**Background**

Truck and bus builders want to replace diesel engines with hydrogen. They need a fuel cell engine: one unit that turns hydrogen and air into direct current for the traction battery and drive. The vehicle brings the hydrogen tanks, air filter, radiator, header tank with deioniser, silencer and 24 V. About 300 engines a year are needed.

**Goals**

- Deliver at least 115 kW net while the vehicle's high-voltage link is between 500 and 700 V. Less is accepted down to 420 V.
- Give the radiator no more than 170 kW at full power, with coolant at 60 to 80 °C.
- Start after a night at −20 °C.
- Let a mechanic reach the 24 V fuses, hydrogen valves and coolant drain from the front; the other sides are built in.

**Constraints**

- Size: at most 1,100 mm long, 850 mm wide and 700 mm high, including cables stowed for transport.
- Mass: at most 280 kg without coolant.
- Mounting: four M12 bolts from below, 708 mm apart across the vehicle and 577 mm along it.
- Road shocks: 5 g vertically.
- Hydrogen: arrives at 17 bar absolute through a 12.7 mm tube. Load steps need up to 4.2 g/s.
- Output: two cables ending in M8 lugs. The vehicle's battery can feed 20 kA into a short circuit.
- A second vehicle coolant circuit, at up to 65 °C, is available for electronics and charge air.
- Leaked hydrogen must not gather around the cells or reach the power electronics.
- Once isolated, the high-voltage link must fall from 700 V to below 60 V within 90 s.
- Electrical enclosures: IP67.

---

### How many cells the radiator allows

The engine must also feed its own compressor, pump and converter, so I size the cells for 160 kW gross. Heat depends on cell voltage. At 0.60 V a cell it is 160 × (1.253 / 0.60 − 1) = 174 kW, which is over the limit. At 0.65 V it is about 150 kW.

I choose 340 cells giving 220 V at 725 A, or 0.647 V each. The active field is 230 × 140 mm, so the cells work at 725 / 322 = 2.25 A/cm². That is hard work for a membrane, and the price of a short stack.

- Hydrogen used: 340 × 725 / (2 × 96,485) × 2.016 = 2.6 g/s.
- Air needed: 88 g/s. I supply 160 g/s, 1.8 times as much.

### Fitting it between the chassis bolts

| Choice | Alternative | Why it loses |
|---|---|---|
| Boost converter, 220 V to the link | Enough cells for 420 V directly | 420 / 0.647 = 649 cells × 1.4 = 909 mm; end plates, insulators and springs add 243 mm. 1,152 mm exceeds 1,100 |
| Three storeys: auxiliaries, cells, converter | Cells beside converter | 496 + 498 = 994 mm exceeds 850 |
| Ejector to recirculate hydrogen | Electric blower | Puts a motor in wet hydrogen and draws power; it would do better at low load |
| Compressor on air foil bearings | Greased ball bearings | A 25 mm journal at 100,000 rpm is too fast for grease, and grease could reach the cells |

A welded steel cradle has four posts, with a deck between them for compressor, humidifier, intercooler, pump, heater and filter. The cell case rides above the deck on four rubber isolators, one on each post, and carries the converter on its roof. Manifolds and hydrogen valves sit on the case's front plate, so they ride with the cells and face the mechanic.

### Keeping the cells squeezed as they settle

Eight 8 mm rods clamp the cells through disc springs, about 4 kN each and 32 kN in all. The hydrogen relief valve opens at 2 bar, so gas can push back with at most 0.2 × 400 × 160 = 12.8 kN. The springs are compressed by 9.2 mm. After 4 mm of settling they still give about 32 × 5.2 / 9.2 = 18 kN. That leaves about 5 kN above the gas; whether the cells then still seal and conduct must be tested.

The front end plate is also the case's front wall. The rear end plate slides on two laminate shoes, shimmed to suit the welded case.

### Carrying 725 A

The collector tongues are 50 × 5 mm copper: 2.9 A/mm². The input bar narrows to 30 × 8 mm: 3.0 A/mm², and 3.9 for a few millimetres beside a 6.6 mm screw hole. Four boost phases share the current at 181 A each, through 1,200 V, 400 A half bridges. The converter's floor is water cooled, and the chokes are clipped to it over gap pads. The vehicle's second circuit feeds it, then the compressor's inverter and motor, and last the intercooler; how warm each gets from a 65 °C inlet is still to be worked out.

A 315 A fuse rated for 20 kA and a contactor guard the output. A 22 kΩ resistor drains the 1 mF link: 22 s × ln(700 / 60) = 54 s.

### Hydrogen where it belongs

Two proportional valves feed a 2.4 mm nozzle, which passes about 4.7 g/s at 17 bar. Its jet draws spent gas from a cyclone separator.

Sweep air enters the cell case at the front and leaves by two one-way valves under the rear roof. Where the tongues rise into the converter, a collar filled with soft polyurethane closes the way and lets the rear tongue move.

### Air without oil, lines without ice

The compressor has two stages and a 22 kW motor. It heats the air by 22,000 / (0.160 × 1,005) = 137 K, so an intercooler comes before the humidifier. The bypass hose falls to an open drain, two float drains empty the humidifier, and the purge valves are heated. A 7 kW heater warms the coolant.

### What 300 a year means for each piece

| Pieces | Material | Process and what it asks |
|---|---|---|
| Cradle | S355 tube and plate, S235 feet | Sawn, laser cut, bent, welded; plain sections |
| Cell case | 5083 plate, 6061 bars | Welded, then ends and top milled in one set-up so the seals lie flat |
| Half plates, 682 an engine | 316L foil, 0.1 mm | Stamped and pressed: over 200,000 a year earn a tool |
| Converter box and lid, volutes, filter | A356 | Sand cast with 1° draft, joint faces milled |
| Manifolds, valve block, ejector, separator | 6061 | Milled from block, anodised; straight drilled passages |
| Bars, leads, collectors | Copper | Laser cut, bent where needed, tinned |
| Rotor | 17-4PH, titanium, SmCo | Turned or sintered; running seats ground |
| Insulators, rails, shoes | G10 | Milled |
| Terminal collar, controller housing | PBT-GF30 V0 | Moulded, for thin insulating walls |

Membranes, valves, throttles, pump, heater, inverter, power modules, capacitor, contactor, fuses, sensors, hoses and isolators are bought.

### Order of assembly

1. Weld and coat the cradle.
2. Build the compressor, then bolt it and the other auxiliaries to the deck with their hoses.
3. Stack the cells on the front plate, press them and tighten the rods.
4. Raise the case round the cells, fit its roof, pot the terminals, close the rear and lower it all onto the isolators.
5. Join hydrogen module and manifolds on the bench, and bolt them to the front plate as one.
6. Lower the converter's box on, fit chokes, modules and bars, then close lid and hatch.
7. Fit fuse box, controller and outer harnesses; fill and test.

### Check against the brief

| Target | Verdict |
|---|---|
| 115 kW net, 500 to 700 V | To be tested. 159.5 − 23.1 (compressor) − 1.5 (pump) − 3 (converter, estimated) = 132 kW; the 250 A output allows 125 kW at 500 V |
| Heat up to 170 kW | To be tested; 150 kW if the cells hold 0.647 V. Keeping the coolant within 60 to 80 °C takes 150 / (3.5 × 20) = 2.1 kg/s of water and glycol, which the pump has yet to show |
| Start at −20 °C | To be tested |
| Service from the front | Met: fuse box, hydrogen valves and drain cock are all at the front |
| 1,100 × 850 × 700 mm | Met: about 975 × 770 × 617 with stowed cables |
| 280 kg | Met: 250 kg |
| Chassis bolts | Met: 708 × 577 mm, M12 |
| 5 g shock | To be tested; isolators and brackets are not proven |
| Hydrogen 4.2 g/s, 12.7 mm tube | Tube size met; flow to be tested, as the nozzle's 4.7 g/s leaves about 2 bar to lose in the valves |
| M8 lugs | Met: two, on 70 mm² cables |
| 20 kA short circuit | Rating met by the 315 A fuse; whether the contactor survives until it clears is to be tested. The three auxiliary fuses have no breaking capacity specified yet, and need 20 kA too |
| No gathered hydrogen | To be tested; the case is swept and the converter sealed off |
| Below 60 V in 90 s | Not met while the cells still hold hydrogen: 54 s for the link alone, but the unloaded cells hold it at about 340 × 0.95 = 323 V, where its resistor draws only 323 / 22,000 = 15 mA. Before release the cells need a switched resistor of their own, sized and tested to use up their gas in time |
| IP67 | To be tested |

Trade-offs, of which I accept the second and third; the first and last stay open:


- The output cables have conduit but no screen, so radio interference needs testing; if it is too strong, cables, plug and socket must be screened.
- At 420 V the output falls to 105 kW.
- The compressor's peak torque is expected only from a link of about 500 V.
- The cells' rear end can follow its springs by only 4 mm. If a settling test shows more, the rod sleeves must be shorter, the rails' slots longer and the springs tightened again, as they lose about 3.5 kN with each millimetre.

One I do not accept: only the positive output has a contactor, so the negative cable stays joined to the cells, and if that contactor welds shut both cables stay live. The negative output must get a contactor too before release, and the converter's box a new layout, as its floor has no gap big enough for a second one. The model still lacks this second contactor, the new layout and the cells' switched resistor.

design.py (build123d, millimetres) builds the pieces and their assembly, and ends with product, the parts list, where each made piece names the folder of its shop programs. Part 1 of 7:

FILE: design.py
"""Liquid-cooled PEM fuel cell engine, 130 kW: frame, stack, boost converter, and the air, hydrogen and coolant circuits.

Pieces that stand once are drawn in engine position, as vehicle parts are; repeated and rotating pieces round their own origin.
"""

import math
from typing import NamedTuple

from build123d import *


X, Y, Z = Vector(1, 0, 0), Vector(0, 1, 0), Vector(0, 0, 1)
ORIGIN = (0, 0, 0)
CUT = Mode.SUBTRACT
SIDES = (-1, 1)

# Frame
FRAME_HALF, FRAME_LENGTH, CROSS_PLATE = 330, 680, 6
POST_W, POST_D, POST_H, TUBE_WALL = 40, 70, 250, 3
RAIL_W, RAIL_H = 40, 30
DECK_Z = RAIL_H + 5
FOOT_L, FOOT_W, FOOT_H, FOOT_WALL, FOOT_HOLE, LEG_CORNER = 47, 65, 36, 4, 24, 8
FOOT_Y = (70.5, 647.5)
MOUNT_X = FRAME_HALF - POST_W / 2
MOUNT_Y = (CROSS_PLATE + POST_D / 2, FRAME_LENGTH - CROSS_PLATE - POST_D / 2)
CROSS_RAIL_Y = (CROSS_PLATE + RAIL_W / 2, FRAME_LENGTH / 2, FRAME_LENGTH - CROSS_PLATE - POST_D + RAIL_W / 2)
CAP_T, ISOLATOR_H, BRACKET_W, BRACKET_T, BRACKET_PLATE = 8, 34, 72, 6, 8
BRACKET_Z = POST_H + CAP_T + ISOLATOR_H
MOUNT_SLEEVE_D, MOUNT_SLEEVE_WALL, MOUNT_SLEEVE_L = 25, 6, 50
ARM_L, ARM_H = 102, 102
ARM_EDGE = [(22, ARM_H), (36, 66, 6), (ARM_L, 66, LEG_CORNER)]
BEND_RATIO = 1.5  # inside radius, in walls
ISOLATOR_STUD = 20
WELD_NUTS, NUT_HOLE = {5: (9, 4, 0.7), 6: (10, 5, 0.75), 8: (14, 6.5, 0.9), 12: (19, 10, 1.4)}, {5: 7, 6: 8, 8: 10.5, 12: 14.8}  # DIN 929: flats, height, pilot; hole
SIDE_RAIL_L, CROSS_RAIL_L = MOUNT_Y[1] - MOUNT_Y[0] - POST_D, 2 * (FRAME_HALF - POST_W)
BRACKET_HOLES = [(y, z) for y in (-52, 52) for z in (8, 92)]

# Stack case
CASE_HALF, CASE_Z0, CASE_Z1, CASE_WALL, CASE_SKIN = 248, 243, 457, 20, 10
FACE_Y, CASE_Y0, CASE_Y1, REAR_COVER = -60, -30, 705, 5
WALL_X, CASE_FLOOR_Z, CASE_SEAL_X = CASE_HALF - 7.5, CASE_Z0 + 4, CASE_HALF - 16
SWEEP_AT = (-130, 30, CASE_FLOOR_Z)  # air enters at the front and sweeps leaked hydrogen along the cells to the rear vents
DETECTOR_AT = (CASE_HALF, 12, 418)
CASE_VENTS = [(x, CASE_Y1 + REAR_COVER, z) for x, z in ((-190, 437), (190, 437))]  # under the roof; they pass 19 l/min at 25 mbar
CASE_INSIDE, SILL, LINTEL_H, LINTEL_D = (CASE_WALL - CASE_HALF, CASE_HALF - CASE_WALL), 20, 12, 15  # bars that take the rear cover's long rows of screws
FRONT_SILL_H, FRONT_SILL_D, FRONT_LIP_T = 12, 17, 10  # under the floor's front edge
FRONT_SILL_Z = CASE_FLOOR_Z - FRONT_SILL_H
MONITOR_X, MONITOR_Y, MONITOR_Z, MONITOR_FLANGE = 286, (170, 550), (262, 412), 6
MONITOR_BOARD_X, MONITOR_SOCKET = CASE_HALF + 6, (269, 270, 416)
MONITOR_BOARD, MONITOR_WINDOW = ((190, 310), (296, 378)), ((330, 520), (290, 384))
RELIEF_EDGE, RELIEF_DEPTH = [(190, CASE_Z1), (CASE_HALF, 404)], 10
WALL_POCKETS, WALL_POCKET, WALL_POCKET_R, WALL_POCKET_DEPTH = [(-CASE_HALF, y, 344) for y in (190, 340, 490)], (138, 164), 12, 14

# Stack
STACK_Z, CELL_W, CELL_H, CELL_R, CELL_PITCH = 350, 400, 160, 6, 1.4
FOIL, RIB_H, RIB_PITCH, RIBS = 0.1, 0.4, 1.6, 84
ENTRY_X, ENTRY_L, ENTRY_PITCH, ENTRY_RIBS = 145.5, 9, 3.2, 9  # ribs that carry the seals over each gas entry
FIELD_W, FIELD_H, PLENUM_W = 230, 140, 25
ENTRY_W, LAND_W = 30, 1  # lands in each coolant entry carry the seal, with tunnels 2 wide between them
DIMPLE_L, DIMPLE_PITCH, DIMPLES = 10, (5, 14), (4, 10)  # they hold the plenum's foil within 0.02 at 1 bar from either side
DIMPLE_X = FIELD_W / 2 + PLENUM_W / 2
PORT_X, PORT_W, PORT_H, PORT_R, PORT_PITCH, PORT_D = 170, 38, 40, 4, 50, 36
END_CELLS, PACKS, PACK_CELLS = 5, 11, 30
CELLS = 2 * END_CELLS + PACKS * PACK_CELLS
SEAL_T = CELL_PITCH - 2 * FOIL
INSULATOR_T, END_PLATE_T = 20, 40
DISC_BORE, DISC_D, DISC_T, DISC_CONE, DISC_NEST, DISC_NESTS = 8.2, 16, 0.9, 0.35, 4, 36  # DIN 2093 A16
SPRING_FREE = DISC_NESTS * (DISC_NEST * DISC_T + DISC_CONE)
SPRING_PACK = 133  # fitted, 3.4 clear of flat: eight packs clamp with 32 kN, with 28 after 1 mm of settling and 19 after 4, against 10 kN of gas
CELLS_Y0 = CASE_Y0 + INSULATOR_T
CELLS_Y1 = CELLS_Y0 + (CELLS + 1) * CELL_PITCH
END_PLATE_Y = CELLS_Y1 + INSULATOR_T
TIE_RODS = [(x, STACK_Z + z) for z, outer in ((-88, 108), (88, 141)) for x in (-outer, -47, 47, outer)]
TIE_Y, TIE_LENGTH, TIE_D, TIE_HOLE, TIE_THREADS = FACE_Y - 9, 748, 8, 8.5, (20, 24)
ROD_RING, ROD_RING_SEAT, END_PLATE_PLAY = 9, 13.5, 0.5
STACK_TRAVEL = 4  # the stack is pressed to its length within 0.5; its rear end can then follow the springs by so much
ROD_SLEEVE_BORE, ROD_SLEEVE_D, ROD_SLEEVE_L = 7.94, 15.88, round(END_PLATE_Y - CASE_Y0 - STACK_TRAVEL)  # tube 5/16 x 5/8 in, tight on its rod
END_PLATE_W, SHOE_Y, SHOE_PLAY, SHOE_GRIP = CELL_W - 1, (END_PLATE_Y + 8, END_PLATE_Y + 38), 0.2, 18
SHIM_T = 2  # chosen from 0 to 4 in steps of 0.1, to suit each wall as welded
PORT_DEPTH, PORT_RING = 22, 40
END_POCKETS = [(80 * i, END_PLATE_Y + END_PLATE_T, STACK_Z + 39 * s) for s in SIDES for i in range(-2, 3)]
END_POCKET, END_POCKET_R, END_POCKET_DEPTH = 68, 10, 26
COLLECTOR_T, TONGUE_X, TONGUE_W = 5, -100, 50
SEAT, SEAT_R, TONGUE_SLOT = (FIELD_W + 2 * PLENUM_W + 0.4, FIELD_H + 0.4), 5.2, TONGUE_W + 0.4  # a collector's room in its insulator
TONGUE_Z = STACK_Z + CELL_H / 2 + 5
RISER_Y, PAD_L, CLINCH_HOLE, CLINCH_H = (160, 260), 38, 10.5, 5.5
WINDOW_X, WINDOW_Y = (TONGUE_X - 38, TONGUE_X + 38), (RISER_Y[0] - 13, RISER_Y[1] + 13)
WINDOW_R, COLLAR_FLANGE = 10, 3

# Voltage pick-ups: a torsion spring on every fourth plate, and five monitor chips of 17 channels
TAP_CELLS, CHIP_TAPS = 4, 17
TAP_Y = [CELLS_Y0 + (plate + 0.5) * CELL_PITCH for plate in range(0, CELLS + 1, TAP_CELLS)]
STACK_RAIL_Y, STACK_RAIL_H, STACK_RAIL_T, STACK_RAIL_R = (CELLS_Y0 - 17, CELLS_Y1 + 17), 76, 12, 3
PICK_UP_X, PICK_UP_BOARD = CELL_W / 2 + STACK_RAIL_T, ((CELLS_Y0 - 5, CELLS_Y1 + 5), (STACK_Z - 36, STACK_Z + 36))
PICK_UP_WIRE, PICK_UP_BEND, PICK_UP_LEAN, COIL_R, COIL_TURNS, COIL_PITCH = 0.5, 0.75, 30, 3, 2, 0.55
PICK_UP_FOOT, PICK_UP_SKEW, PICK_UP_SEAT, PICK_UP_HOLE, PICK_UP_ROD, ROD_GROOVE = 3, 0.3, 10, 0.7, 4.9, 5
TAB_OUT, TAB_Z, TAB_W, TAB_GROOVE = 1.5, STACK_Z - 10, 8, (10, 2)  # film tabs of the membrane frames keep each foot on its own plate
SLIDE_Y, SLIDE_D, SLIDE_SLOT, SLIDE_L = CELLS_Y1 + 14, 5, 5.2, STACK_RAIL_T + 0.2  # the rails' rear ends slide under shoulder screws
PIVOT_ROD = Vector(CELL_W / 2 + 7, 0, STACK_Z - 3)

# Converter
BOX_X0, BOX_X1, BULGE_X, BOX_Y0, BOX_Y1, BULGE_Y = -219, 260, 279, 82, 655, 300
BOX_Z0, FLOOR_Z, RIM_Z, BOX_WALL = 497, 505, 580, 5
LID_FLANGE_Z, LEDGE_Z, LID_Z, LID_WASHER_T = 586, 590, 595, 1.6
HATCH_X, HATCH_Y, HATCH_R, HATCH_T, HATCH_CHAMFER, HATCH_SINK = (-164, -56), (120, 296), 14, 6, 1.5, 4.4
EYES = [(-168, BOX_Y0 - 13, 10), (210, BOX_Y0 - 13, 40), (-168, BOX_Y1 + 13, 70), (210, BOX_Y1 + 13, 92)]
BREATHER_AT = Vector(104, BOX_Y0 - 3, 529)
PHASE_PITCH, CHOKE_CLIP_HOLE = 80, (66.5, 0, 2)
PHASE_Y = [340 + PHASE_PITCH * i for i in range(4)]  # four interleaved boost phases
CHOKE_X, MODULE_X, TERMINAL_PITCH, INPUT_BAR_X = -105, 23, 28, -190
BAR_Z, BAR_T = FLOOR_Z + 30, 8
OUTPUT_X, OUTPUT_Y = 228, (172, 204)
CONTACTOR_X, CONTACTOR_Y, FUSE_X = 133, (222, 258), 203
BOARD_POSTS = [(x, y) for x, between in ((-20, (380, 540)), (60, ())) for y in (298, *between, 622)]
BOARD_Z, BOARD_T, BOARD_R = FLOOR_Z + 55, 1.6, 3
CONVERTER_BOARD = (-30, 70), (290, 630)
BAR_POSTS = [(INPUT_BAR_X, y) for y in (308, 540)]
CHANNEL_Z, CHANNEL_COVER = 471, 4
AUX_PLUG_Y, AUX_PLUG_Z, AUX_PLUG_OUT, AUX_PLUG_TAIL = 112, 535, 35, 52
AUX_PLUG_HOLES, AUX_POLES = (20, 30, 20), (9, 14, 9)  # pump, inverter, heater: hole in the wall, and pitch of the poles
AUX_PLUG_IN = 15  # each socket's insulator stands through the wall
SIGNAL_PLUG_X, SEAL_GRIP = BOX_X1 + 40, 0.02
REAR_PLUG_X, REAR_PAD_W = (-40, 110), (56, 48)
CURRENT_SENSOR_AT = [(INPUT_BAR_X, 274, 0), (90, OUTPUT_Y[0], 90)]  # stack and output, each with its turn
AUX_FUSES_AT, RELAY_AT, RESISTOR_AT = Vector(242, 470, FLOOR_Z), Vector(60, 122, FLOOR_Z), Vector(160, 122, FLOOR_Z)
BLEEDER_AT = Vector(-20, 122, FLOOR_Z)  # 22 kilohms across the 1 mF link: from 700 to 60 V in 54 s; the stack drains through the upper diodes
LINK_SHEET_T, GATE_TAB_Z = 2, 23
GATE_PINS = [(35, s * 21) for s in SIDES]  # low and high switch of a module
PHASE_SENSOR_X = -22  # astride each choke's output lead
THERMISTOR_AT, SWITCH_POST, SWITCH_POST_H, MAGNET_REACH = Vector(-41, 410, FLOOR_Z), (-110, 136), 70, 14
INTERLOCK_AT, INTERLOCK_FLANGE, INTERLOCK_HOLE, INTERLOCK_IN, INTERLOCK_OUT = Vector(-95, BOX_Y0 - 1, 559), (36, 16), 12, 14, 32

# Loose ends for the vehicle, as stowed for transport: where the cable enters, and the way it points
LUGS = [(Vector(-118, 42, 601), Vector(-8, 6, 2).normalized()), (Vector(134, -62, 499), Vector(-8, 2, 5).normalized())]
CABLE_TIE, CONDUIT_D = Plane((332, -101, 424), (1, 0, 2), (-2, -0.8, 1)), 23  # across both output cables
TIE_LOOPS = [X * -s * (CONDUIT_D + 1) / 2 for s in SIDES]
LUG_HOLE, EYE_Z, TRANSIT_TIE_D, TIE_PULL = 35, 18.5, 19, 1.8
VEHICLE_PLUG = (Vector(-333, -60, 398), Vector(-2, 0, -3).normalized())

# Shelf
SHELF_Z, SHELF_T = 466, 3
SHELF_TIES = [(-94, -40), (-150, -40), (-224, -40), (62, -50)]
HEADER_Y, HEADER_Z, HEADER_L = (1, 12), 492, 22  # engine plug and units plug
HEADER_ROWS, HEADER_COLUMNS, HEADER_PITCH = 4, (14, 7), (3.5, 4)  # sealed cavities for wires to 2.7 across
HEADER_W, HEADER_H, HEADER_IN = [columns * HEADER_PITCH[0] + 3 for columns in HEADER_COLUMNS], 18, 17
CONTROLLER_BOARD_Z = HEADER_Z - HEADER_H / 2 - BOARD_T
FUSE_BOX_X, FUSE_BOX_Y, FUSE_BOX_Z = (-184, -62), (-24, 38), 536
LID_LIFT = 20  # clears the relays
CONTROLLER_X, CONTROLLER_Y, CONTROLLER_Z = (96, 246), (-36, 38), 504
CONTROLLER_FOOT_Z, FOOT_WASHER_T = SHELF_Z + 4, 1
CONTROLLER_BOARD, CONTROLLER_WALL = ((100, 242), (-26, 28)), 2.4

# Manifolds and hydrogen module
LEFT_X, RIGHT_X, FLANGE_Y = -180, 160, FACE_Y - 12
LEFT_HALF, LEFT_FRONT, RIGHT_HALF, RIGHT_FRONT = 22, -140, 26, -122
LOW_Z, MID_Z, TOP_Z = PORT_Z = [STACK_Z + k * PORT_PITCH for k in (-1, 0, 1)]
AIR_X, AIR_Y, AIR_Z, THROTTLE_X = -260, -110, 200, -232
INLET_STEP = (16, 8)  # the flange that stands out under the inlet elbow
OUTLET_Y, OUTLET_Z, OUTLET_W, OUTLET_H = -156, 280, 40, 44
WATER_TAP = (RIGHT_X, -165, OUTLET_Z - 22)
BLOCK_X, BLOCK_FRONT, BLOCK_Z = (-83, -34), -185, (378, 422)
FEED_X, FEED_Y, FEED_Z, TUBE_D = -48, -212, 398, 12.7
SHUT_OFF_Y, DOSING_X, DOSING_Y, VALVE_LIFT = -165, -60, (-156, -112), 1.5
JET_Y, JET_FRONT, JET_X1, JET_Z = -100, -132, 81, (384, 416)
SEPARATOR_Y, SEAM_Z, BOWL_Z, RETURN_Y = (-141, FACE_Y), 273, 227, -90
RELIEF_AT = (32, -86, JET_Z[1])
MANIFOLD_BORE, LEFT_BORE_L, RIGHT_BORE_L, AIR_OUT_BORE_L = 32, 70, 44, 46
ELBOW_BORE, ELBOW_BORE_L, ELBOW_FLANGE, ELBOW_RING, ELBOW_BRACKET_T = 30, 53, 7, 34, 6
EJECTOR_AT, EJECTOR_L, EJECTOR_BORE, EJECTOR_RING, OUTLET_FLANGE = Vector(BLOCK_X[1], JET_Y, TOP_Z), JET_X1 - BLOCK_X[1], 20, 26, 7
RELIEF_ROOM_D, RELIEF_ROOM_L = 24, 59  # 225 mm2 round the diffuser's tail lead to the relief valve
NOZZLE_SEAT, NOZZLE_FLANGE, SUCTION_D, SUCTION_L, DIFFUSER_SEAT = 24, 8, 22, 28, 24
CYCLONE_X, CYCLONE_D, CYCLONE_L, DIP_TUBE_D = 1, 50, 85, 18
DOME_AT, DOME_D, DOME_DEPTH = (-6, JET_Y, JET_Z[0]), 36, 10
SUMP_D, SUMP_DEPTH, SUMP_RING, DRAIN_RING, DRAIN_RING_SEAT = 54, 26, 58, 6, 9.2
EAR_T, BLEED_TAIL = 8, (9, 0, 10)
FRONT_CHAMFER, ELBOW_CHAMFER, EJECTOR_CHAMFER = 1.5, 3, 1
VALVE_PLATE_Y = JET_FRONT - 4
PURGE_AT, DRAIN_AT = (105, VALVE_PLATE_Y - 15, 324), (-14, -105, BOWL_Z - 15)
DRAIN_PORT = Vector(DRAIN_AT[0] - 10, DRAIN_AT[1], BOWL_Z)
PURGE_TAP = Vector(18, SEPARATOR_Y[0], PURGE_AT[2])
MIXER_X, MIXER_Y, MIXER_Z, MIXER_D, EXHAUST_Z, BRANCH_X, BRANCH_Z = 46, -195, (170, 334), 51, 204, 92, (207, 236)
TUBE_BEND, FEED_WALL, FEED_ANGLE, FEED_KNEE = 26, 1.2, 80, Vector(FEED_X, FEED_Y, 132)
CLIP_REACH, CLIP_T, STAY_T = 22, 1.2, 10
FEED_HEEL = FEED_KNEE - Z.rotate(Axis.X, FEED_ANGLE) * (FACE_Y - STAY_T - CLIP_T / 2 - FEED_Y) / math.sin(math.radians(FEED_ANGLE))
FEED_TUBE = [Vector(FEED_X, FEED_Y, 380), FEED_KNEE, FEED_HEEL, FEED_HEEL - Z * 52]
TUBE_CLIP_AT = FEED_HEEL - Z * 29

# Auxiliaries under the stack
THERMOSTAT_AT, FILTER_X, FILTER_Y, FILTER_Z = (62, -55, 84), (134, 236), (-93, -14), (80, 125)
FILTER_OUT, FILTER_WARM, FILTER_RETURN = (158, -60, 160), (196, FILTER_Y[1], 102), (202, -47, FILTER_Z[0])
FILTER_R, FILTER_FLANGE, FILTER_RIM_Z, GASKET_T, SCREEN_T, SCREEN_ROOM = 28, 5, FILTER_Z[1], 1, 2, 11
PUMP_AT = (-170, 100, 119)
HUMIDIFIER_X, HUMIDIFIER_Y, HUMIDIFIER_Z = (-90, 146), (132, 302), (DECK_Z + 6, 238)
DRY_X, WET_X, COOLED_Z, TEE_Y = -45, 114, 175, 10
COOLER_X, COOLER_Y, COOLER_Z = (-72, 160), (356, 436), (122, 228)
COOLER_PORTS, SWEEP_TAP = [Vector(x, COOLER_Y[1], 138) for x in (25, 57)], Vector(-32, COOLER_Y[1], 205)
BEARING_TAP = Vector(-48, COOLER_Y[1], 182)  # 5 g/s of cooled air for the foil bearings and the rotor
INVERTER_PORTS = [Vector(x, 520, 65) for x in (-240, -200)]
HEATER_Y, HEATER_PORTS, HEATER_Z = 160, (185, 245), 90
BYPASS_ANGLE = 60
BYPASS_WAY = X.rotate(Axis.Y, BYPASS_ANGLE)
SUMP_AT, SUMP_BRANCH_L, SUMP_BORE, SUMP_OUTLET = Vector(152, 22, 128), 42, 8, Vector(144, 64, 8)  # the lowest point of exhaust and bypass drains through the deck

# Two-stage air compressor on foil bearings
COMPRESSOR_AT = Vector(0, 570, 140)
MOTOR_HALF, MOTOR_D, JACKET_D, STATOR_D, STATOR_BORE, STATOR_HALF, SLOTS = 70, 140, 112, 100, 36, 25, 12
MOTOR_AMPS = 75  # in each phase, for 22 kW at 100,000 rpm from a link of 420 V
SHIELD_T, BACK_PLATE_T, JOURNAL_D, FOIL_BEARING_D, THRUST_D = 10, 16, 25, 32, 64
WHEEL_X = MOTOR_HALF + SHIELD_T + BACK_PLATE_T
SCROLL_X, SCROLL_R, VOLUTE_D, EYE_X = WHEEL_X + 24, 56, 178, WHEEL_X + 44
WHEEL_D, EYE_R, INTAKE_D = {-1: 72, 1: 66}, {-1: 22, 1: 17}, {-1: 50, 1: 38}  # low and high stage: 160 g/s at 1.8 bar
VOLUTE_X, VOLUTE_RING, SHIELD_RING, JACKET_RING_X = WHEEL_X - 2, 142, 114, 39
JACKET_SEATS = {-1: JACKET_D - 2, 1: JACKET_D}  # stepped, so that the leading ring passes both ports with 0.6 to spare all round
JACKET_RINGS = {side: d - 4 for side, d in JACKET_SEATS.items()}
BONDED_SEAL = (5.7, 9, 1)  # under each shield screw
JACKET_PORTS, BUSHING_AT, BUSHING_D = [Vector(s * 25, 74, 0) for s in SIDES], (-55, 0, 72), 22
AIR_FEED_WAY = Y.rotate(Axis.X, 195)  # cooling air: thrust foils, journal, air gap, vent at the far end
AIR_FEED = X * (MOTOR_HALF + SHIELD_T / 2) + AIR_FEED_WAY * MOTOR_D / 2
MOTOR_VENT, VENT_ACCESS = Vector(-53, 0, -72), 25  # at the lowest point, so that it drains the motor too; a socket reaches it through deck and foot
FLOW_METER_AT = COMPRESSOR_AT - X * (EYE_X + 56)

# Hose ends, seals and castings
SPIGOT_L = 24
GROOVE_W, GROOVE_DEPTH = 2.6, 1.6  # for O-rings of 2 mm cord
FITTING_CORD, FITTING_GROOVE = 1.5, (1.8, 1.2)  # of the O-ring in a fitting's shoulder; width and depth
CORD, CORD_GROOVE = (2, 2.4), (3, 2)  # width and height of sealing cord, and of its groove
DRAFT, MOULD_DRAFT, ROOT_R = 1, 0.6, 2.5
POINT = 0.3  # length of a twist drill's point, in diameters


# Features

def facing(at, way):
    return Plane(origin=at, z_dir=way).location


def plane_at(axis, level):
    """The sketch plane across an axis. Its sizes are (y, z) across X, (x, z) across Y and (x, y) across Z."""
    return {"X": Plane.YZ.offset(level), "Y": Plane.XZ.offset(-level), "Z": Plane.XY.offset(level)}[axis]


def prism(axis, corners, span, mode=Mode.ADD, grow=0, taper=0):
    """An outline of corners (u, v) or (u, v, radius), extruded over the span."""
    with BuildSketch(plane_at(axis, span[0])) as outline:
        with BuildLine():
            Polyline([c[:2] for c in corners], close=True)
        make_face()
        for u, v, radius in (c for c in corners if len(c) > 2 and c[2]):
            fillet(outline.vertices().sort_by_distance((u, v))[0], radius)
        if grow:
            offset(amount=grow)
    way = {"X": X, "Y": Y, "Z": Z}[axis] * math.copysign(1, span[1] - span[0])
    extrude(outline.sketch, abs(span[1] - span[0]), dir=way, taper=taper, mode=mode)


def oblong(us, vs, r=0):
    return [(us[0], vs[0], r), (us[1], vs[0], r), (us[1], vs[1], r), (us[0], vs[1], r)]


def about(middle, size):
    return middle - size / 2, middle + size / 2


def inset(span, by):
    return span[0] + by, span[1] - by


def block(xs, ys, zs, r=0, axis="Z", mode=Mode.ADD, taper=0):
    """A block whose edges along the axis are rounded."""
    us, vs, span = {"X": (ys, zs, xs), "Y": (xs, zs, ys), "Z": (xs, ys, zs)}[axis]
    prism(axis, oblong(sorted(us), sorted(vs), r), span, mode, taper=taper)


def bosses(points, way, d, length, mode=Mode.ADD):
    with Locations(*[facing(p, way) for p in points]):
        Cylinder(d / 2, length, align=(Align.CENTER, Align.CENTER, Align.MIN), mode=mode)


def spread(height):
    """How much a drafted wall stands out over a height."""
    return height * math.tan(math.radians(DRAFT))


def cast_bosses(points, way, d, length, mode=Mode.ADD):
    """Bosses that narrow along the way."""
    with Locations(*[facing(p, way) for p in points]):
        Cone(d / 2, d / 2 - 2 * spread(length), length, align=(Align.CENTER, Align.CENTER, Align.MIN), mode=mode)


def boss(at, way, d, length):
    bosses([at], way, d, length)


def bores(points, way, d, depth):
    bosses(points, way, d, depth, CUT)


def bore(at, way, d, depth):
    bores([at], way, d, depth)


def drilled(points, way, d, depth):
    """Blind holes that end in the drill's point."""
    for at in points:
        turned([(0, 0), (d / 2, 0), (d / 2, depth), (0, depth + POINT * d)], at, way, CUT)


def hexagon(at, way, flats, length, mode=Mode.ADD):
    with BuildSketch(Plane(origin=at, z_dir=way)) as section:
        RegularPolygon(flats / 2, 6, major_radius=False)
    extrude(section.sketch, length, mode=mode)


def turned(profile, at=ORIGIN, way=Z, mode=Mode.ADD):
    """A profile of (radius, height) or (radius, height, corner radius), revolved about the way."""
    frame = Plane(origin=at, z_dir=way)
    with BuildSketch(Plane(origin=at, x_dir=frame.x_dir, z_dir=-frame.y_dir)) as half:
        with BuildLine():
            Polyline([p[:2] for p in profile], close=True)
        make_face()
        for r, h, radius in (p for p in profile if len(p) > 2 and p[2]):
            fillet(half.vertices().sort_by_distance((r, h))[0], radius)
    revolve(half.sketch, Axis(at, way), mode=mode)


def bead(d, length):
    """The end of a spigot, behind which the hose's clamp sits."""
    return [(d / 2, length - 5), (d / 2 + 0.5, length - 4), (d / 2 - 0.4, length)]


def spigot(at, way, d, length=SPIGOT_L, wall=2.5, depth=0):
    """A beaded hose spigot, bored to that depth behind its root."""
    turned([(0, 0), (d / 2, 0), *bead(d, length), (0, length)], at, way)
    bore(Vector(at) - way * depth, way, d - 2 * wall, length + depth)


def ring_grooves(points, way, inside):
    """Face grooves for O-rings of 2 mm cord, squeezed by a fifth."""
    for at in points:
        turned(oblong(about(inside / 2 + 1, GROOVE_W), (0, GROOVE_DEPTH)), at, way, CUT)


def shoulder_groove(d, at=ORIGIN, way=Z):
    """Round a fitting's parallel thread, for the O-ring that seals it."""
    turned(oblong((d / 2, d / 2 + FITTING_GROOVE[0]), (0, FITTING_GROOVE[1])), at, way, CUT)


def centre_line(points, bend):
    """Straights through the points, joined by arcs."""
    points = [Vector(p) for p in points]
    edges, start = [], points[0]
    for before, corner, after in zip(points, points[1:], points[2:]):
        a, b = (before - corner).normalized(), (after - corner).normalized()
        half = math.radians(a.get_angle(b)) / 2
        reach, crown = bend / math.tan(half), (a + b).normalized() * (bend / math.sin(half) - bend)
        edges += [Edge.make_line(start, corner + a * reach), Edge.make_three_point_arc(corner + a * reach, corner + crown, corner + b * reach)]
        start = corner + b * reach
    return edges + [Edge.make_line(start, points[-1])]


def pipe(edges, d, inside=0, mode=Mode.ADD):
    with BuildSketch(Plane(origin=edges[0] @ 0, z_dir=edges[0] % 0)) as section:
        Circle(d / 2)
        if inside:
            Circle(inside / 2, mode=CUT)
    sweep(section.sketch, Wire(edges), mode=mode)


def channel(xs, width, height, wall):
    """A folded U along x, open upward."""
    w, r = width / 2, BEND_RATIO * wall
    prism("X", [(-w, height), (-w, 0, r + wall), (w, 0, r + wall), (w, height), (w - wall, height), (w - wall, wall, r), (wall - w, wall, r), (wall - w, height)], xs)


def folded(line, t, ys):
    """A strip along a centre line of (x, z), folded square at each corner."""
    edges = centre_line([(x, sum(ys) / 2, z) for x, z in line], (BEND_RATIO + 0.5) * t)
    with BuildSketch(Plane(edges[0] @ 0, Y, edges[0] % 0)) as section:
        Rectangle(ys[1] - ys[0], t)
    sweep(section.sketch, Wire(edges))


def level_faces(part, axis, level):
    """The flat faces that lie across an axis at that level."""
    return part.faces().filter_by(axis).filter_by_position(axis, level - 0.001, level + 0.001)


def roots(part, axis, level):
    """The edges round what stands on those faces."""
    return [edge for face in level_faces(part, axis, level) for wire in face.inner_wires() for edge in wire.edges()]


def turned_round(x, y):
    """A piece as drawn, and once more, turned half round an upright axis."""
    return [Location(), Pos(2 * x, 2 * y) * Rot(0, 0, 180)]


def spots(places, points):
    """Where points of a repeated piece lie in the engine."""
    return [(place * Pos(p)).position for place in places for p in points]


# Places of repeated pieces

MOUNTS = [Pos(s * MOUNT_X, y) * Rot(0, 0, 90 - 90 * s) for s in SIDES for y in MOUNT_Y]
FEET = [Pos(s * FRAME_HALF, y) * Rot(0, 0, 90 - 90 * s) for s in SIDES for y in FOOT_Y]
BRACKETS = [place * Pos(CASE_HALF - MOUNT_X, 0, BRACKET_Z) for place in MOUNTS]
CHOKES = [Pos(CHOKE_X, y, FLOOR_Z) for y in PHASE_Y]
CHOKE_HALVES = [place * half for place in CHOKES for half in turned_round(0, 0)]
CHOKE_CLIPS = [Pos(CHOKE_X, PHASE_Y[0] + PHASE_PITCH * (i - 0.5), FLOOR_Z) * Rot(0, 0, turn) for turn in (0, 180) for i in range(len(PHASE_Y) + 1)]
SHOES = dict(zip(("right shoe", "left shoe"), turned_round(0, sum(SHOE_Y) / 2)))
MODULES = [Pos(MODULE_X, y, FLOOR_Z) for y in PHASE_Y]
AUX_PLUGS = [Pos(BOX_X0, AUX_PLUG_Y, AUX_PLUG_Z), *(Pos(x, BOX_Y1, AUX_PLUG_Z) * Rot(0, 0, -90) * Rot(turn, 0, 0) for x, turn in zip(REAR_PLUG_X, (-90, 90)))]
COMPRESSOR = Pos(COMPRESSOR_AT)
STAGES = [COMPRESSOR * Rot(0, 0, 180), COMPRESSOR]
THROTTLES = {
    "inlet throttle": Pos(THROTTLE_X, AIR_Y, AIR_Z),
    "back-pressure throttle": Pos(MIXER_X, HUMIDIFIER_Y[0], EXHAUST_Z) * Rot(0, 0, -90) * Rot(90, 0, 0),
    "bypass throttle": Pos(COOLER_X[1], sum(COOLER_Y) / 2, 190),
}
BLEED_VALVES = {"purge valve": Plane(PURGE_AT, X, -Y).location, "drain valve": Plane(DRAIN_AT, -X, -Z).location}
SHUT_OFF = Plane((BLOCK_X[1], SHUT_OFF_Y, FEED_Z), Y, X).location
DOSING_VALVES = [Pos(DOSING_X, y, BLOCK_Z[1]) for y in DOSING_Y]
BLEED_ELBOWS = [Plane(PURGE_TAP, X, -Y).location, Plane(SWEEP_AT, Y, -Z).location, Plane(BEARING_TAP, X, Y).location]
CURRENT_SENSORS = [Pos(x, y, FLOOR_Z) * Rot(0, 0, turn) for x, y, turn in CURRENT_SENSOR_AT]
SENSORS = {
    "air in": ((LEFT_X + 4, -112, 427), Z), "coolant out": ((LEFT_X, LEFT_FRONT, MID_Z), -Y), "hydrogen out": ((LEFT_X, LEFT_FRONT, LOW_Z), -Y),
    "hydrogen warmth": ((41, -114, JET_Z[1]), Z), "hydrogen in": ((66, -114, JET_Z[1]), Z),
    "coolant in": ((RIGHT_X + RIGHT_HALF, -92, MID_Z), X), "air out": ((RIGHT_X + RIGHT_HALF, -92, LOW_Z + 4), X),
}
FRONT_PORTS = [(x, FACE_Y, z) for x in (LEFT_X, RIGHT_X) for z in PORT_Z]
BACK_PORTS = [(s * PORT_X, CASE_Y0, z) for s in SIDES for z in PORT_Z]
DRAWN_CELLS = [*range(END_CELLS), *range(CELLS - END_CELLS, CELLS)]
DRAWN_PLATES = [0, *(cell + 1 for cell in DRAWN_CELLS)]


def in_stack(pitches, turned_over=False):
    """The place of a flat piece so many cell pitches behind the front insulator."""
    return Pos(0, CELLS_Y0 + pitches * CELL_PITCH, STACK_Z) * Rot(90 if turned_over else -90, 0, 0)


# Tie saddles, by the face that carries them: the way it looks, and each saddle's place and the way of its bundle

SADDLES = {
    "front": (-Y, [*(((x, FACE_Y, 452), X) for x in (-94, -46, 70, 134)), *(((-128, FACE_Y, z), Z) for z in (390, 262))]),
    "edge": (X, [((CASE_HALF, (FACE_Y + CASE_Y0) / 2, 372), Z)]),
    "left": (-X, [((-CASE_HALF, y, z), way) for y, z, way in ((114, 390, Z), (114, 302, Z), (530, 436, 2 * Y + Z), (415, 280, Z))]),
    "right": (X, [*(((CASE_HALF, y, z), Z) for y in (135, 565) for z in (390, 270)), ((CASE_HALF, 100, 252), Y)]),
    "deck": (Z, [((x, 340, DECK_Z), X) for x in (90, -30)]),
    "floor": (Z, [((x, y, FLOOR_Z), way) for x, y, way in ((230, 300, Y), (-10, 146, X), (-100, 118, X), (-100, 288, X), (205, 629, X), (74, 630, X))]),
}
SADDLE_PLACES = {(face, i): Plane(at, along, up) for face, (up, saddles) in SADDLES.items() for i, (at, along) in enumerate(saddles)}


# Pins of the boards' connectors: net, the end and pin that it goes to, and amps

def leads(end, nets, amps, first=1):
    return [(net, f"{end}.{pin}", amps) for pin, net in enumerate(nets, first)]


def sensor_leads(end):
    return leads(end, ("+5V", end.upper(), "GND"), 0.02)


def coil_leads(end, watts, supply="+24V"):
    return leads(end, (supply, end.upper()), round(watts / 24, 1))


def fuse_lead(net):
    return net, f"fuses.{list(FUSED).index(net) + 2}", FUSED[net]


BUS, BUS_UNITS = ("+24V", "GND", "CAN_H", "CAN_L"), ("monitor", "heater", "pump", "inverter", "converter")
SENSOR_INPUTS = [*(f"s{i + 1}" for i in range(len(SENSORS))), "level"]
VALVE_WATTS, CONTACTOR_WATTS = {"shut": 18, "dose1": 25, "dose2": 25, "purge": 12, "drain": 12}, {"main": 6, "precharge": 3}
INTERLOCK, HATCH_LOOP, THERMISTOR = ("+5V", "INTERLOCK"), ("+5V", "HATCH"), ("FLOOR", "GND")
CELL_LINK = ("+5V", "GND", "ISO_H", "ISO_L")
FUSED = {"+24V": 2.8, "+24V_VALVES": 3.8, "+24V_DRIVES": 3.2}  # amps; each has its own 5 A fuse, which the thinnest wire behind it bears
ENGINE_PINS = [
    *[pin for valve in VALVE_WATTS.items() for pin in coil_leads(*valve, "+24V_VALVES")],
    fuse_lead("+24V_VALVES"), *leads("vehicle", ["GND"] * 2, 5, 2), fuse_lead("+24V"), fuse_lead("+24V_DRIVES"),
    *[pin for motor in ("throttle1", "throttle2", "throttle3", "thermostat") for pin in leads(motor, ("+24V_DRIVES", "LIN", "GND"), 0.8)],
    *[pin for sensor in SENSOR_INPUTS for pin in sensor_leads(sensor)], *leads("vehicle", ("VEHICLE_H", "VEHICLE_L"), 0.1, 4), *leads("hatch", HATCH_LOOP, 0.01),
]
UNIT_PINS = [*[pin for unit in BUS_UNITS for pin in leads(unit, BUS, 1.5 if unit == "converter" else 0.2)], *leads("converter", INTERLOCK, 0.01, 5), *sensor_leads("detector")]
CONVERTER_PINS = [*[pin for coil in CONTACTOR_WATTS.items() for pin in coil_leads(*coil)], *leads("socket", BUS, 1.5), *sensor_leads("stack_amps"), *sensor_leads("output_amps")]


# Screws. Those of joints that carry current are kept tight by conical washers; all others by thread locker, which also seals tapped through holes

class Screws(NamedTuple):
    kind: str
    d: int
    length: int
    way: Vector  # where the shank points
    heads: list
    washer: float = 0  # thickness of the conical washer under the head

    @property
    def name(self):
        return f"{self.kind} M{self.d}x{self.length}"


CAP, HEX, SUNK, SHOULDERED = "Cap screw", "Hex bolt", "Countersunk screw", "Shoulder screw"
STANDARD = {CAP: "ISO4762", HEX: "ISO4017", SUNK: "ISO10642"}
PITCH = {3: 0.5, 4: 0.7, 5: 0.8, 6: 1, 8: 1.25, 10: 1.5, 12: 1.75}
CLEARANCE = {3: 3.4, 4: 4.5, 5: 5.5, 6: 6.6, 8: 9, 10: 11, 12: 13.5}
HEAD_ROOM = {3: 6, 4: 8, 5: 10, 6: 11}
RAILS, RAIL_SCREW_Z = {"pick-up rail": 1, "guide rail": -1}, about(STACK_Z, PORT_PITCH)
SHOE_HOLES = [(END_PLATE_W / 2 + SHOE_GRIP, sum(SHOE_Y) / 2, z) for z in about(STACK_Z, CELL_H)]
THROTTLE_HOLES = [(6, y, z) for y in (-22, 22) for z in (-22, 22)]
BLEED_HOLES = [(x, 19, -12) for x in (3, 14)]
SHUT_OFF_HOLES = [(-15.5, 17, 3), (17.5, -14, 3)]
MODULE_HOLES = [(x, y, 6) for x in about(0, 93) for y in about(0, 48)]  # module 62
AUX_HOLES, INVERTER_PLUG_HOLES = [(-4, s * 15, s * 17) for s in SIDES], [(-4, y, z) for y in (-19, 19) for z in (-19, 19)]
PUMP_HOLES = [(x, y, DECK_Z + 8 - PUMP_AT[2]) for x in (-64, 64) for y in (70, 160)]
CAP_HOLES = [(x, z) for across, up in ((9, 9), (62, 6), (6, 66)) for x in inset(HUMIDIFIER_X, across) for z in inset(HUMIDIFIER_Z, up)]
LID_HOLES = [
    *[(-200 + 74 * i, y) for y in (BOX_Y0 - 7, BOX_Y1 + 7) for i in range(7)],
    *[(BOX_X0 - 9, y) for y in (108, 180, 253, 319, 408, 492, 570, 634)],
    *[(BOX_X1 + 9, 104 + 84 * i) for i in range(3)], *[(BULGE_X + 9, 316 + 75 * i) for i in range(5)],
]
HATCH_HOLES = [(sum(HATCH_X) / 2 + i * (42 if j else 45), sum(HATCH_Y) / 2 + j * (75 if i else 78)) for i in (-1, 0, 1) for j in (-1, 0, 1) if i or j]


def bolt_circle(x, d, count, start=0):
    return [Vector(x, d / 2, 0).rotate(Axis.X, start + 360 * i / count) for i in range(count)]


def bar_screws(d, length, seats):
    """Screws of joints that carry current, each on a conical washer."""
    return Screws(CAP, d, length, -Z, [(x, y, z + d / 4) for x, y, z in seats], d / 4)


def on_floor(at, holes):
    return Screws(CAP, 4, 10, -Z, [at + p for p in holes])


SHIELD_HOLES, VOLUTE_HOLES = bolt_circle(VOLUTE_X - 5.5, 126, 6), bolt_circle(SCROLL_X, 167, 4)
SENSOR_FEET, FUSES_FEET, RELAY_FEET, RESISTOR_FEET = ([(s * x, s * y, 3) for s in SIDES] for x, y in ((0, 12.5), (0, 67), (28, 0), (30, 0)))
SCREWS = {
    "isolators": Screws(CAP, 12, 70, -Z, spots(MOUNTS, [(0, 0, BRACKET_Z + BRACKET_T + MOUNT_SLEEVE_L)])),
    "left brackets": Screws(HEX, 10, 20, X, spots(BRACKETS[:2], [(BRACKET_PLATE, *p) for p in BRACKET_HOLES])),
    "right brackets": Screws(HEX, 10, 20, -X, spots(BRACKETS[2:], [(BRACKET_PLATE, *p) for p in BRACKET_HOLES])),
    "front plate": Screws(CAP, 8, 45, Y, [(s * WALL_X, FACE_Y + RELIEF_DEPTH * (s > 0 and z > 400), z) for s in SIDES for z in (255, 345, 435)]),
    "clip points": Screws(CAP, 4, 8, Y, [(x, FACE_Y, z) for x, z in ((74, 435), (103, 435), (116, 435), (185, 438), (217, 394), (225, 387), (225, 367), (-226, 444), (-238, 414))]),
    **{f"{face} saddles": Screws(CAP, 4, 6 if face == "deck" else 8, -up, [Vector(at) + up * 2 for at, _ in saddles]) for face, (up, saddles) in SADDLES.items()},
    "front sill": Screws(CAP, 5, 25, -Y, [(80 * i, CASE_Y0 + FRONT_SILL_D, FRONT_SILL_Z + 5) for i in range(-2, 3)]),
    "case cover": Screws(SUNK, 6, 20, -Z, [(s * WALL_X, 30 + 130 * i, CASE_Z1) for s in SIDES for i in range(6)]),
    "rear cover": Screws(CAP, 6, 16, -Y, [(s * WALL_X, CASE_Y1 + REAR_COVER, z) for s in SIDES for z in (262, 342, 422)]),
    **{name: Screws(CAP, 6, 16, -Y, [(80 * i, CASE_Y1 + REAR_COVER, z + LINTEL_H / 2) for i in range(-2, 3)]) for name, z in (("sill", CASE_Z0 + CASE_SKIN), ("lintel", CASE_Z1))},
    **{name: Screws(CAP, 4, 20, X * -s, [(s * PICK_UP_X, STACK_RAIL_Y[0] + 7, z) for z in RAIL_SCREW_Z]) for name, s in RAILS.items()},
    **{f"{name} slide": Screws(SHOULDERED, 4, 20, X * -s, [(s * (CELL_W / 2 + SLIDE_L), SLIDE_Y, z) for z in RAIL_SCREW_Z]) for name, s in RAILS.items()},
    **{name: Screws(CAP, 6, 30, -place.x_axis.direction, spots([place], SHOE_HOLES)) for name, place in SHOES.items()},
    "pick-up board": Screws(CAP, 3, 8, -X, [(PICK_UP_X + BOARD_T, (CELLS_Y0 + CELLS_Y1) / 2 + 118 * i, z) for i in range(-2, 3) for z in inset(PICK_UP_BOARD[1], 4.5)]),
    "monitor board": Screws(CAP, 4, 16, -X, [(MONITOR_BOARD_X + BOARD_T, y, z) for y in inset(MONITOR_BOARD[0], 6) for z in inset(MONITOR_BOARD[1], 6)]),
    "monitor cover": Screws(CAP, 5, 16, -X, [(CASE_HALF + MONITOR_FLANGE, y, z) for y in (200, 360, 520) for z in inset(MONITOR_Z, -7)]),
    "converter": Screws(CAP, 8, 20, -Z, [(x, y, CASE_Z1 + 11) for x in (-195, 225) for y in (BOX_Y0 - 20, BOX_Y1 + 20)]),
    "lid": Screws(CAP, 6, 16, -Z, [(x, y, LID_FLANGE_Z + LID_WASHER_T) for x, y in LID_HOLES]),
    "hatch": Screws(CAP, 4, 8, -Z, [(x, y, LID_Z + HATCH_T - HATCH_SINK) for x, y in HATCH_HOLES]),
    "earth": Screws(CAP, 6, 10, Y, [(54, BOX_Y0 - 10, 504)]),  # takes the vehicle's earth lead
    "case earth": Screws(CAP, 6, 10, X, [(-CASE_HALF, 70, 262)]),
    "frame earth": Screws(CAP, 6, 12, -Z, [(-272, 110, DECK_Z)]),
    "modules": Screws(CAP, 6, 16, -Z, spots(MODULES, MODULE_HOLES)),
    "choke clips": Screws(CAP, 5, 10, -Z, spots(CHOKE_CLIPS, [CHOKE_CLIP_HOLE])),
    "capacitor": Screws(CAP, 6, 16, -Z, [(x, y, FLOOR_Z + 6) for x in (100, 170) for y in (297, 623)]),
    "contactor": Screws(CAP, 6, 16, -Z, [(52, y, FLOOR_Z + 6) for y in (218, 266)]),
    "current sensors": on_floor(Vector(ORIGIN), spots(CURRENT_SENSORS, SENSOR_FEET)),
    "auxiliary fuses": on_floor(AUX_FUSES_AT, FUSES_FEET),
    "precharge relay": on_floor(RELAY_AT, RELAY_FEET),
    "precharge resistor": on_floor(RESISTOR_AT, RESISTOR_FEET),
    "bleed resistor": on_floor(BLEEDER_AT, RESISTOR_FEET),
    "stack terminals": bar_screws(8, 25, [(x, y, BAR_Z + BAR_T) for x in about(TONGUE_X, 24) for y in inset(RISER_Y, 25)]),
    "choke inputs": bar_screws(6, 12, [(INPUT_BAR_X, y, BAR_Z + BAR_T + 3) for y in PHASE_Y]),
    "module ends": bar_screws(6, 12, [(x, y, BAR_Z + 3) for x in about(MODULE_X, 2 * TERMINAL_PITCH) for y in PHASE_Y]),
    "module minus": bar_screws(6, 20, [(MODULE_X, y, BAR_Z + BAR_T + LINK_SHEET_T) for y in PHASE_Y]),
    "link plus": Screws(CAP, 6, 8, -Z, [(FUSE_X, y, BAR_Z) for y in (276, 292)]),  # precharge and bleed resistors; auxiliary fuses
    "link minus": Screws(CAP, 6, 8, -Z, [(x, OUTPUT_Y[0], BAR_Z + BAR_T) for x in (-55, -30, 150, 175)]),  # pump, bleed resistor, heater, inverter
    "bar posts": Screws(CAP, 6, 16, -Z, [(x, y, BAR_Z + BAR_T) for x, y in BAR_POSTS]),
    "fuse in": bar_screws(8, 16, [(FUSE_X, CONTACTOR_Y[1], BAR_Z + 4)]),
    "contactor poles": bar_screws(8, 16, [(CONTACTOR_X, y, BAR_Z + 4) for y in CONTACTOR_Y]),
    "output minus": bar_screws(8, 20, [(OUTPUT_X, OUTPUT_Y[0], BAR_Z + BAR_T)]),
    "output plus": bar_screws(8, 16, [(OUTPUT_X, OUTPUT_Y[1], BAR_Z + 4)]),
    "output socket": Screws(CAP, 4, 12, -X, [(BOX_X1 + 6, y, z) for y in about(sum(OUTPUT_Y) / 2, 74) for z in (512, 562)]),
    "signal socket": Screws(CAP, 4, 8, -X, [(BOX_X1 + 3, y, 558) for y in (99, 137)]),

    "interlock socket": Screws(CAP, 4, 8, Y, [INTERLOCK_AT + (x, -3, 0) for x in about(0, 26)]),
    "thermistor": Screws(CAP, 4, 8, -Z, [THERMISTOR_AT + Z]),
    "stack sense": Screws(CAP, 4, 6, -Z, [(INPUT_BAR_X, sum(PHASE_Y[:2]) / 2, BAR_Z + BAR_T)]),
    "output sense": Screws(CAP, 4, 6, -Z, [(FUSE_X, OUTPUT_Y[1], BAR_Z + 4)]),
    "side plug": Screws(CAP, 4, 12, X, spots(AUX_PLUGS[:1], AUX_HOLES)),
    "rear plugs": Screws(CAP, 4, 12, -Y, spots(AUX_PLUGS[1:2], INVERTER_PLUG_HOLES) + spots(AUX_PLUGS[2:], AUX_HOLES)),
    "shelf": Screws(CAP, 6, 16, -Z, [(x, y, SHELF_Z) for x, y in ((-226, 44), (-36, -4), (50, -14), (68, -14), (186, 52))]),
    "fuse box": Screws(CAP, 5, 12, -Z, [(x, 22, SHELF_Z + 4) for x in inset(FUSE_BOX_X, -9)]),
    "controller": Screws(CAP, 5, 12, -Z, [(x, CONTROLLER_Y[0] - 8, CONTROLLER_FOOT_Z + FOOT_WASHER_T) for x in inset(CONTROLLER_X, 6)]),
    "controller board": Screws(CAP, 3, 8, -Z, [(x, y, CONTROLLER_BOARD_Z + BOARD_T) for x in inset(CONTROLLER_X, 24) for y in inset(CONTROLLER_Y, 14)]),
    "controller lid": Screws(CAP, 3, 12, Z, [(x, y, CONTROLLER_Z - CONTROLLER_WALL) for x in inset(CONTROLLER_X, 5) for y in inset(CONTROLLER_Y, 5)]),
    "converter board": Screws(CAP, 4, 10, -Z, [(x, y, BOARD_Z + BOARD_T) for x, y in BOARD_POSTS]),
    "left manifold": Screws(CAP, 6, 25, Y, [(x, FLANGE_Y, z) for x, top in zip(about(LEFT_X, 62), (429.5, 419)) for z in (274, 322, top)]),
    "right manifold": Screws(CAP, 6, 25, Y, [(x, FLANGE_Y, z) for x in about(RIGHT_X, 65) for z in (280, 368)] + [(RIGHT_X + 32.5, FLANGE_Y, 412)]),
    "elbow bracket": Screws(CAP, 6, 16, Y, [(x, FACE_Y - ELBOW_BRACKET_T, 254) for x in (-224, -208)]),
    "inlet elbow": Screws(CAP, 6, 16, -Y, [(x, FACE_Y, AIR_Z + 8) for x in (AIR_X - 8, AIR_X + 12)]),
    "outlet elbow": Screws(CAP, 6, 16, Y, [(138, RIGHT_FRONT - ELBOW_FLANGE, 312), (188, RIGHT_FRONT - ELBOW_FLANGE, 264)]),
    "valve block": Screws(CAP, 6, 20, Y, [(x, FACE_Y - EAR_T, z) for x, z in ((-90, 408), (-70, 371), (-70, 429))]),
    "jet joint": Screws(CAP, 5, 60, X, [(BLOCK_X[0], y, FEED_Z) for y in about(JET_Y, 38)]),
    "shut-off valve": Screws(CAP, 4, 10, -X, spots([SHUT_OFF], SHUT_OFF_HOLES)),
    "separator": Screws(CAP, 6, 20, Y, [(x, FACE_Y - EAR_T, z) for x in (-42, 57) for z in (332, 364)]),
    "bowl": Screws(CAP, 4, 50, Z, [(x, y, BOWL_Z + 4.5) for x in (-28, 32) for y in inset(SEPARATOR_Y, 6)]),
    "ejector": Screws(CAP, 4, 40, -Z, [(x, y, JET_Z[1]) for x in (-29, 44) for y in (-127.5, -67)]),
    "ejector outlet": Screws(CAP, 4, 16, -X, [(JET_X1 + OUTLET_FLANGE, JET_Y + y, TOP_Z + z) for y, z in ((-27, 10), (27, 10), (27, -10))]),
    "valve plate": Screws(CAP, 5, 12, Y, [(x, VALVE_PLATE_Y, 392) for x in (100, 124)]),
    "tube stay": Screws(CAP, 6, 20, Y, [(x, FACE_Y - STAY_T, 252) for x in (-86, -68)]),
    "tube clip": Screws(CAP, 5, 10, Y, [TUBE_CLIP_AT - (CLIP_REACH, CLIP_T / 2, 0)]),
    "compressor": Screws(CAP, 8, 25, -Z, [(x, y, DECK_Z + 11) for x in about(0, 80) for y in about(COMPRESSOR_AT.Y, 164)]),
    "low shield": Screws(CAP, 5, 30, X, spots(STAGES[:1], SHIELD_HOLES)),
    "high shield": Screws(CAP, 5, 30, -X, spots(STAGES[1:], SHIELD_HOLES)),
    "low volute": Screws(CAP, 5, 35, X, spots(STAGES[:1], VOLUTE_HOLES)),
    "high volute": Screws(CAP, 5, 35, -X, spots(STAGES[1:], VOLUTE_HOLES)),
    "inverter": Screws(CAP, 6, 16, -Z, [(x, y, DECK_Z + 6) for x in (-265, -175) for y in (312, 528)]),
    "intercooler": Screws(CAP, 6, 16, -Z, [(x, y, DECK_Z + 6) for x in inset(COOLER_X, -8) for y in (366, 396)]),
    "humidifier": Screws(CAP, 6, 16, -Z, [(x, y, DECK_Z + 6) for x in (-70, 120) for y in inset(HUMIDIFIER_Y, -8)]),
    **{name: Screws(CAP, 5, 35, way, [(x, y, z) for x, z in CAP_HOLES]) for name, y, way in zip(("front cap", "rear cap"), HUMIDIFIER_Y, (Y, -Y))},
    "heater": Screws(CAP, 6, 16, -Z, [(x, y, DECK_Z + 6) for x in (152, 278) for y in (180, 310)]),
    "pump": Screws(CAP, 8, 20, -Z, spots([Pos(PUMP_AT)], PUMP_HOLES)),
    "thermostat": Screws(CAP, 6, 16, -Z, [(x, -6, DECK_Z + 6) for x in (30, 126)]),
    "filter": Screws(CAP, 6, 16, -Z, [(x, -6, DECK_Z + 6) for x in (150, 175)]),
    "filter head": Screws(CAP, 5, 16, -Z, [(x, y, FILTER_Z[1] + FILTER_FLANGE) for x, y in ((157, -87.5), (190, -88), (224, -81), (231, -48), (210, -19), (164, -19))]),
    "filter end": Screws(CAP, 5, 30, Z, [(FILTER_X[0] + 5, sum(FILTER_Y) / 2, FILTER_RIM_Z - 22)]),  # from below, under the outlet
    **{name: Screws(CAP, 5, 16, -place.x_axis.direction, spots([place], THROTTLE_HOLES)) for name, place in THROTTLES.items()},
    **{name: Screws(CAP, 4, length, -place.z_axis.direction, spots([place], BLEED_HOLES)) for (name, place), length in zip(BLEED_VALVES.items(), (8, 10))},
}
ON_DECK = ("compressor", "inverter", "intercooler", "humidifier", "heater", "pump", "thermostat", "filter", "frame earth")
ON_SHELF = ("fuse box", "controller")
ON_INSULATORS = (*RAILS, *(f"{name} slide" for name in RAILS))
ON_BOX_FLOOR = ("modules", "choke clips", "bleed resistor", "capacitor", "contactor", "current sensors", "auxiliary fuses", "precharge relay", "precharge resistor", "thermistor", "floor saddles")
ON_FRONT_PLATE = ("clip points", "front saddles", "left manifold", "right manifold", "elbow bracket", "valve block", "separator", "tube stay")
ON_LEFT_WALL = ("left brackets", "front plate", "case cover", "rear cover", "case earth", "left saddles")
ON_RIGHT_WALL = ("right brackets", "front plate", "case cover", "rear cover", "monitor board", "monitor cover", "right saddles")
NUT_SEATS = [  # the copy that a nut is welded to, its thread and its place
    *[(f"Foot-{i}", 12, place * Pos(FOOT_HOLE, 0, FOOT_WALL)) for i, place in enumerate(FEET, 1)],
    *[(f"Post cap-{i}", 12, place * facing(Z * POST_H, -Z)) for i, place in enumerate(MOUNTS, 1)],
    *[(host, s.d, Plane((x, y, z), X, -Z).location)
      for host, z, names in (("Deck-1", RAIL_H, ON_DECK), ("Shelf-1", SHELF_Z - SHELF_T, ON_SHELF)) for s in map(SCREWS.get, names) for x, y, _ in s.heads],
]


def clear(*names):
    """Clearance holes."""
    for s in map(SCREWS.get, names):
        bores(s.heads, s.way, CLEARANCE[s.d], s.length)
        if s.kind == SUNK:
            with Locations(*[facing(p, s.way) for p in s.heads]):
                Cone(1.13 * s.d, s.d / 2, 0.63 * s.d, align=(Align.CENTER, Align.CENTER, Align.MIN), mode=CUT)


def nut_holes(*names):
    """Holes that centre the pilots of weld nuts."""
    for s in map(SCREWS.get, names):
        bores(s.heads, s.way, NUT_HOLE[s.d], s.length)


def tap(*names, mode=CUT):
    """Tapped holes, three pitches deeper than their screws."""
    for s in map(SCREWS.get, names):
        bosses(s.heads, s.way, s.d, s.length + 3 * PITCH[s.d], mode)


# Drilled passages and ports

class Drilling(NamedTuple):
    at: tuple
    way: Vector
    d: float  # of the thread, if it has one
    depth: float
    tapped: float = 0
    pitch: float = 0


def fine_port(at, out, depth=18, tapped=15):
    """M12 x 1.5, drilled on into the passage."""
    return Drilling(at, -out, 12, depth, tapped, 1.5)


def sensor_ports(*names):
    return [fine_port(*SENSORS[name]) for name in names]


DRAIN_PAD, DRAIN_FACE = Vector(178, FILTER_Y[0] - 8, 100), (20, 2)  # diameter and depth of the spot face under the drain cock
VENT_AT, LEVEL_AT, DRAIN_COCK_AT = (RIGHT_X + 6, RIGHT_FRONT, 394), (BLOCK_X[1], -118, 254), DRAIN_PAD + Y * DRAIN_FACE[1]
VENT_RISER = Drilling((VENT_AT[0], RIGHT_FRONT + 12, 422), -Z, 6, 64, 9, PITCH[6])
SUPPLY_X, SHUT_OFF_RING, PLUG_L = -69, 18, 8
SHUT_OFF_SEAT, DOSING_SEAT, DOSING_THREAD = (14, 20), (14.5, 16), (16, 10.5)  # diameter and depth
SUPPLY_GALLERY = Drilling((SUPPLY_X, FACE_Y, 410), -Y, 10, 108, 12, 1)
SUPPLY_SENSOR_AT = (BLOCK_X[0], sum(DOSING_Y) / 2, SUPPLY_GALLERY.at[2])  # between shut-off and dosing valves, so that it shows a leak of either
SUPPLY_RISER = Drilling((SUPPLY_X, SHUT_OFF_Y, BLOCK_Z[0]), Z, 8, 32, 12, 1)
JET_GALLERY = Drilling((DOSING_X, FACE_Y, 386), -Y, 10, 98, 12, 1)
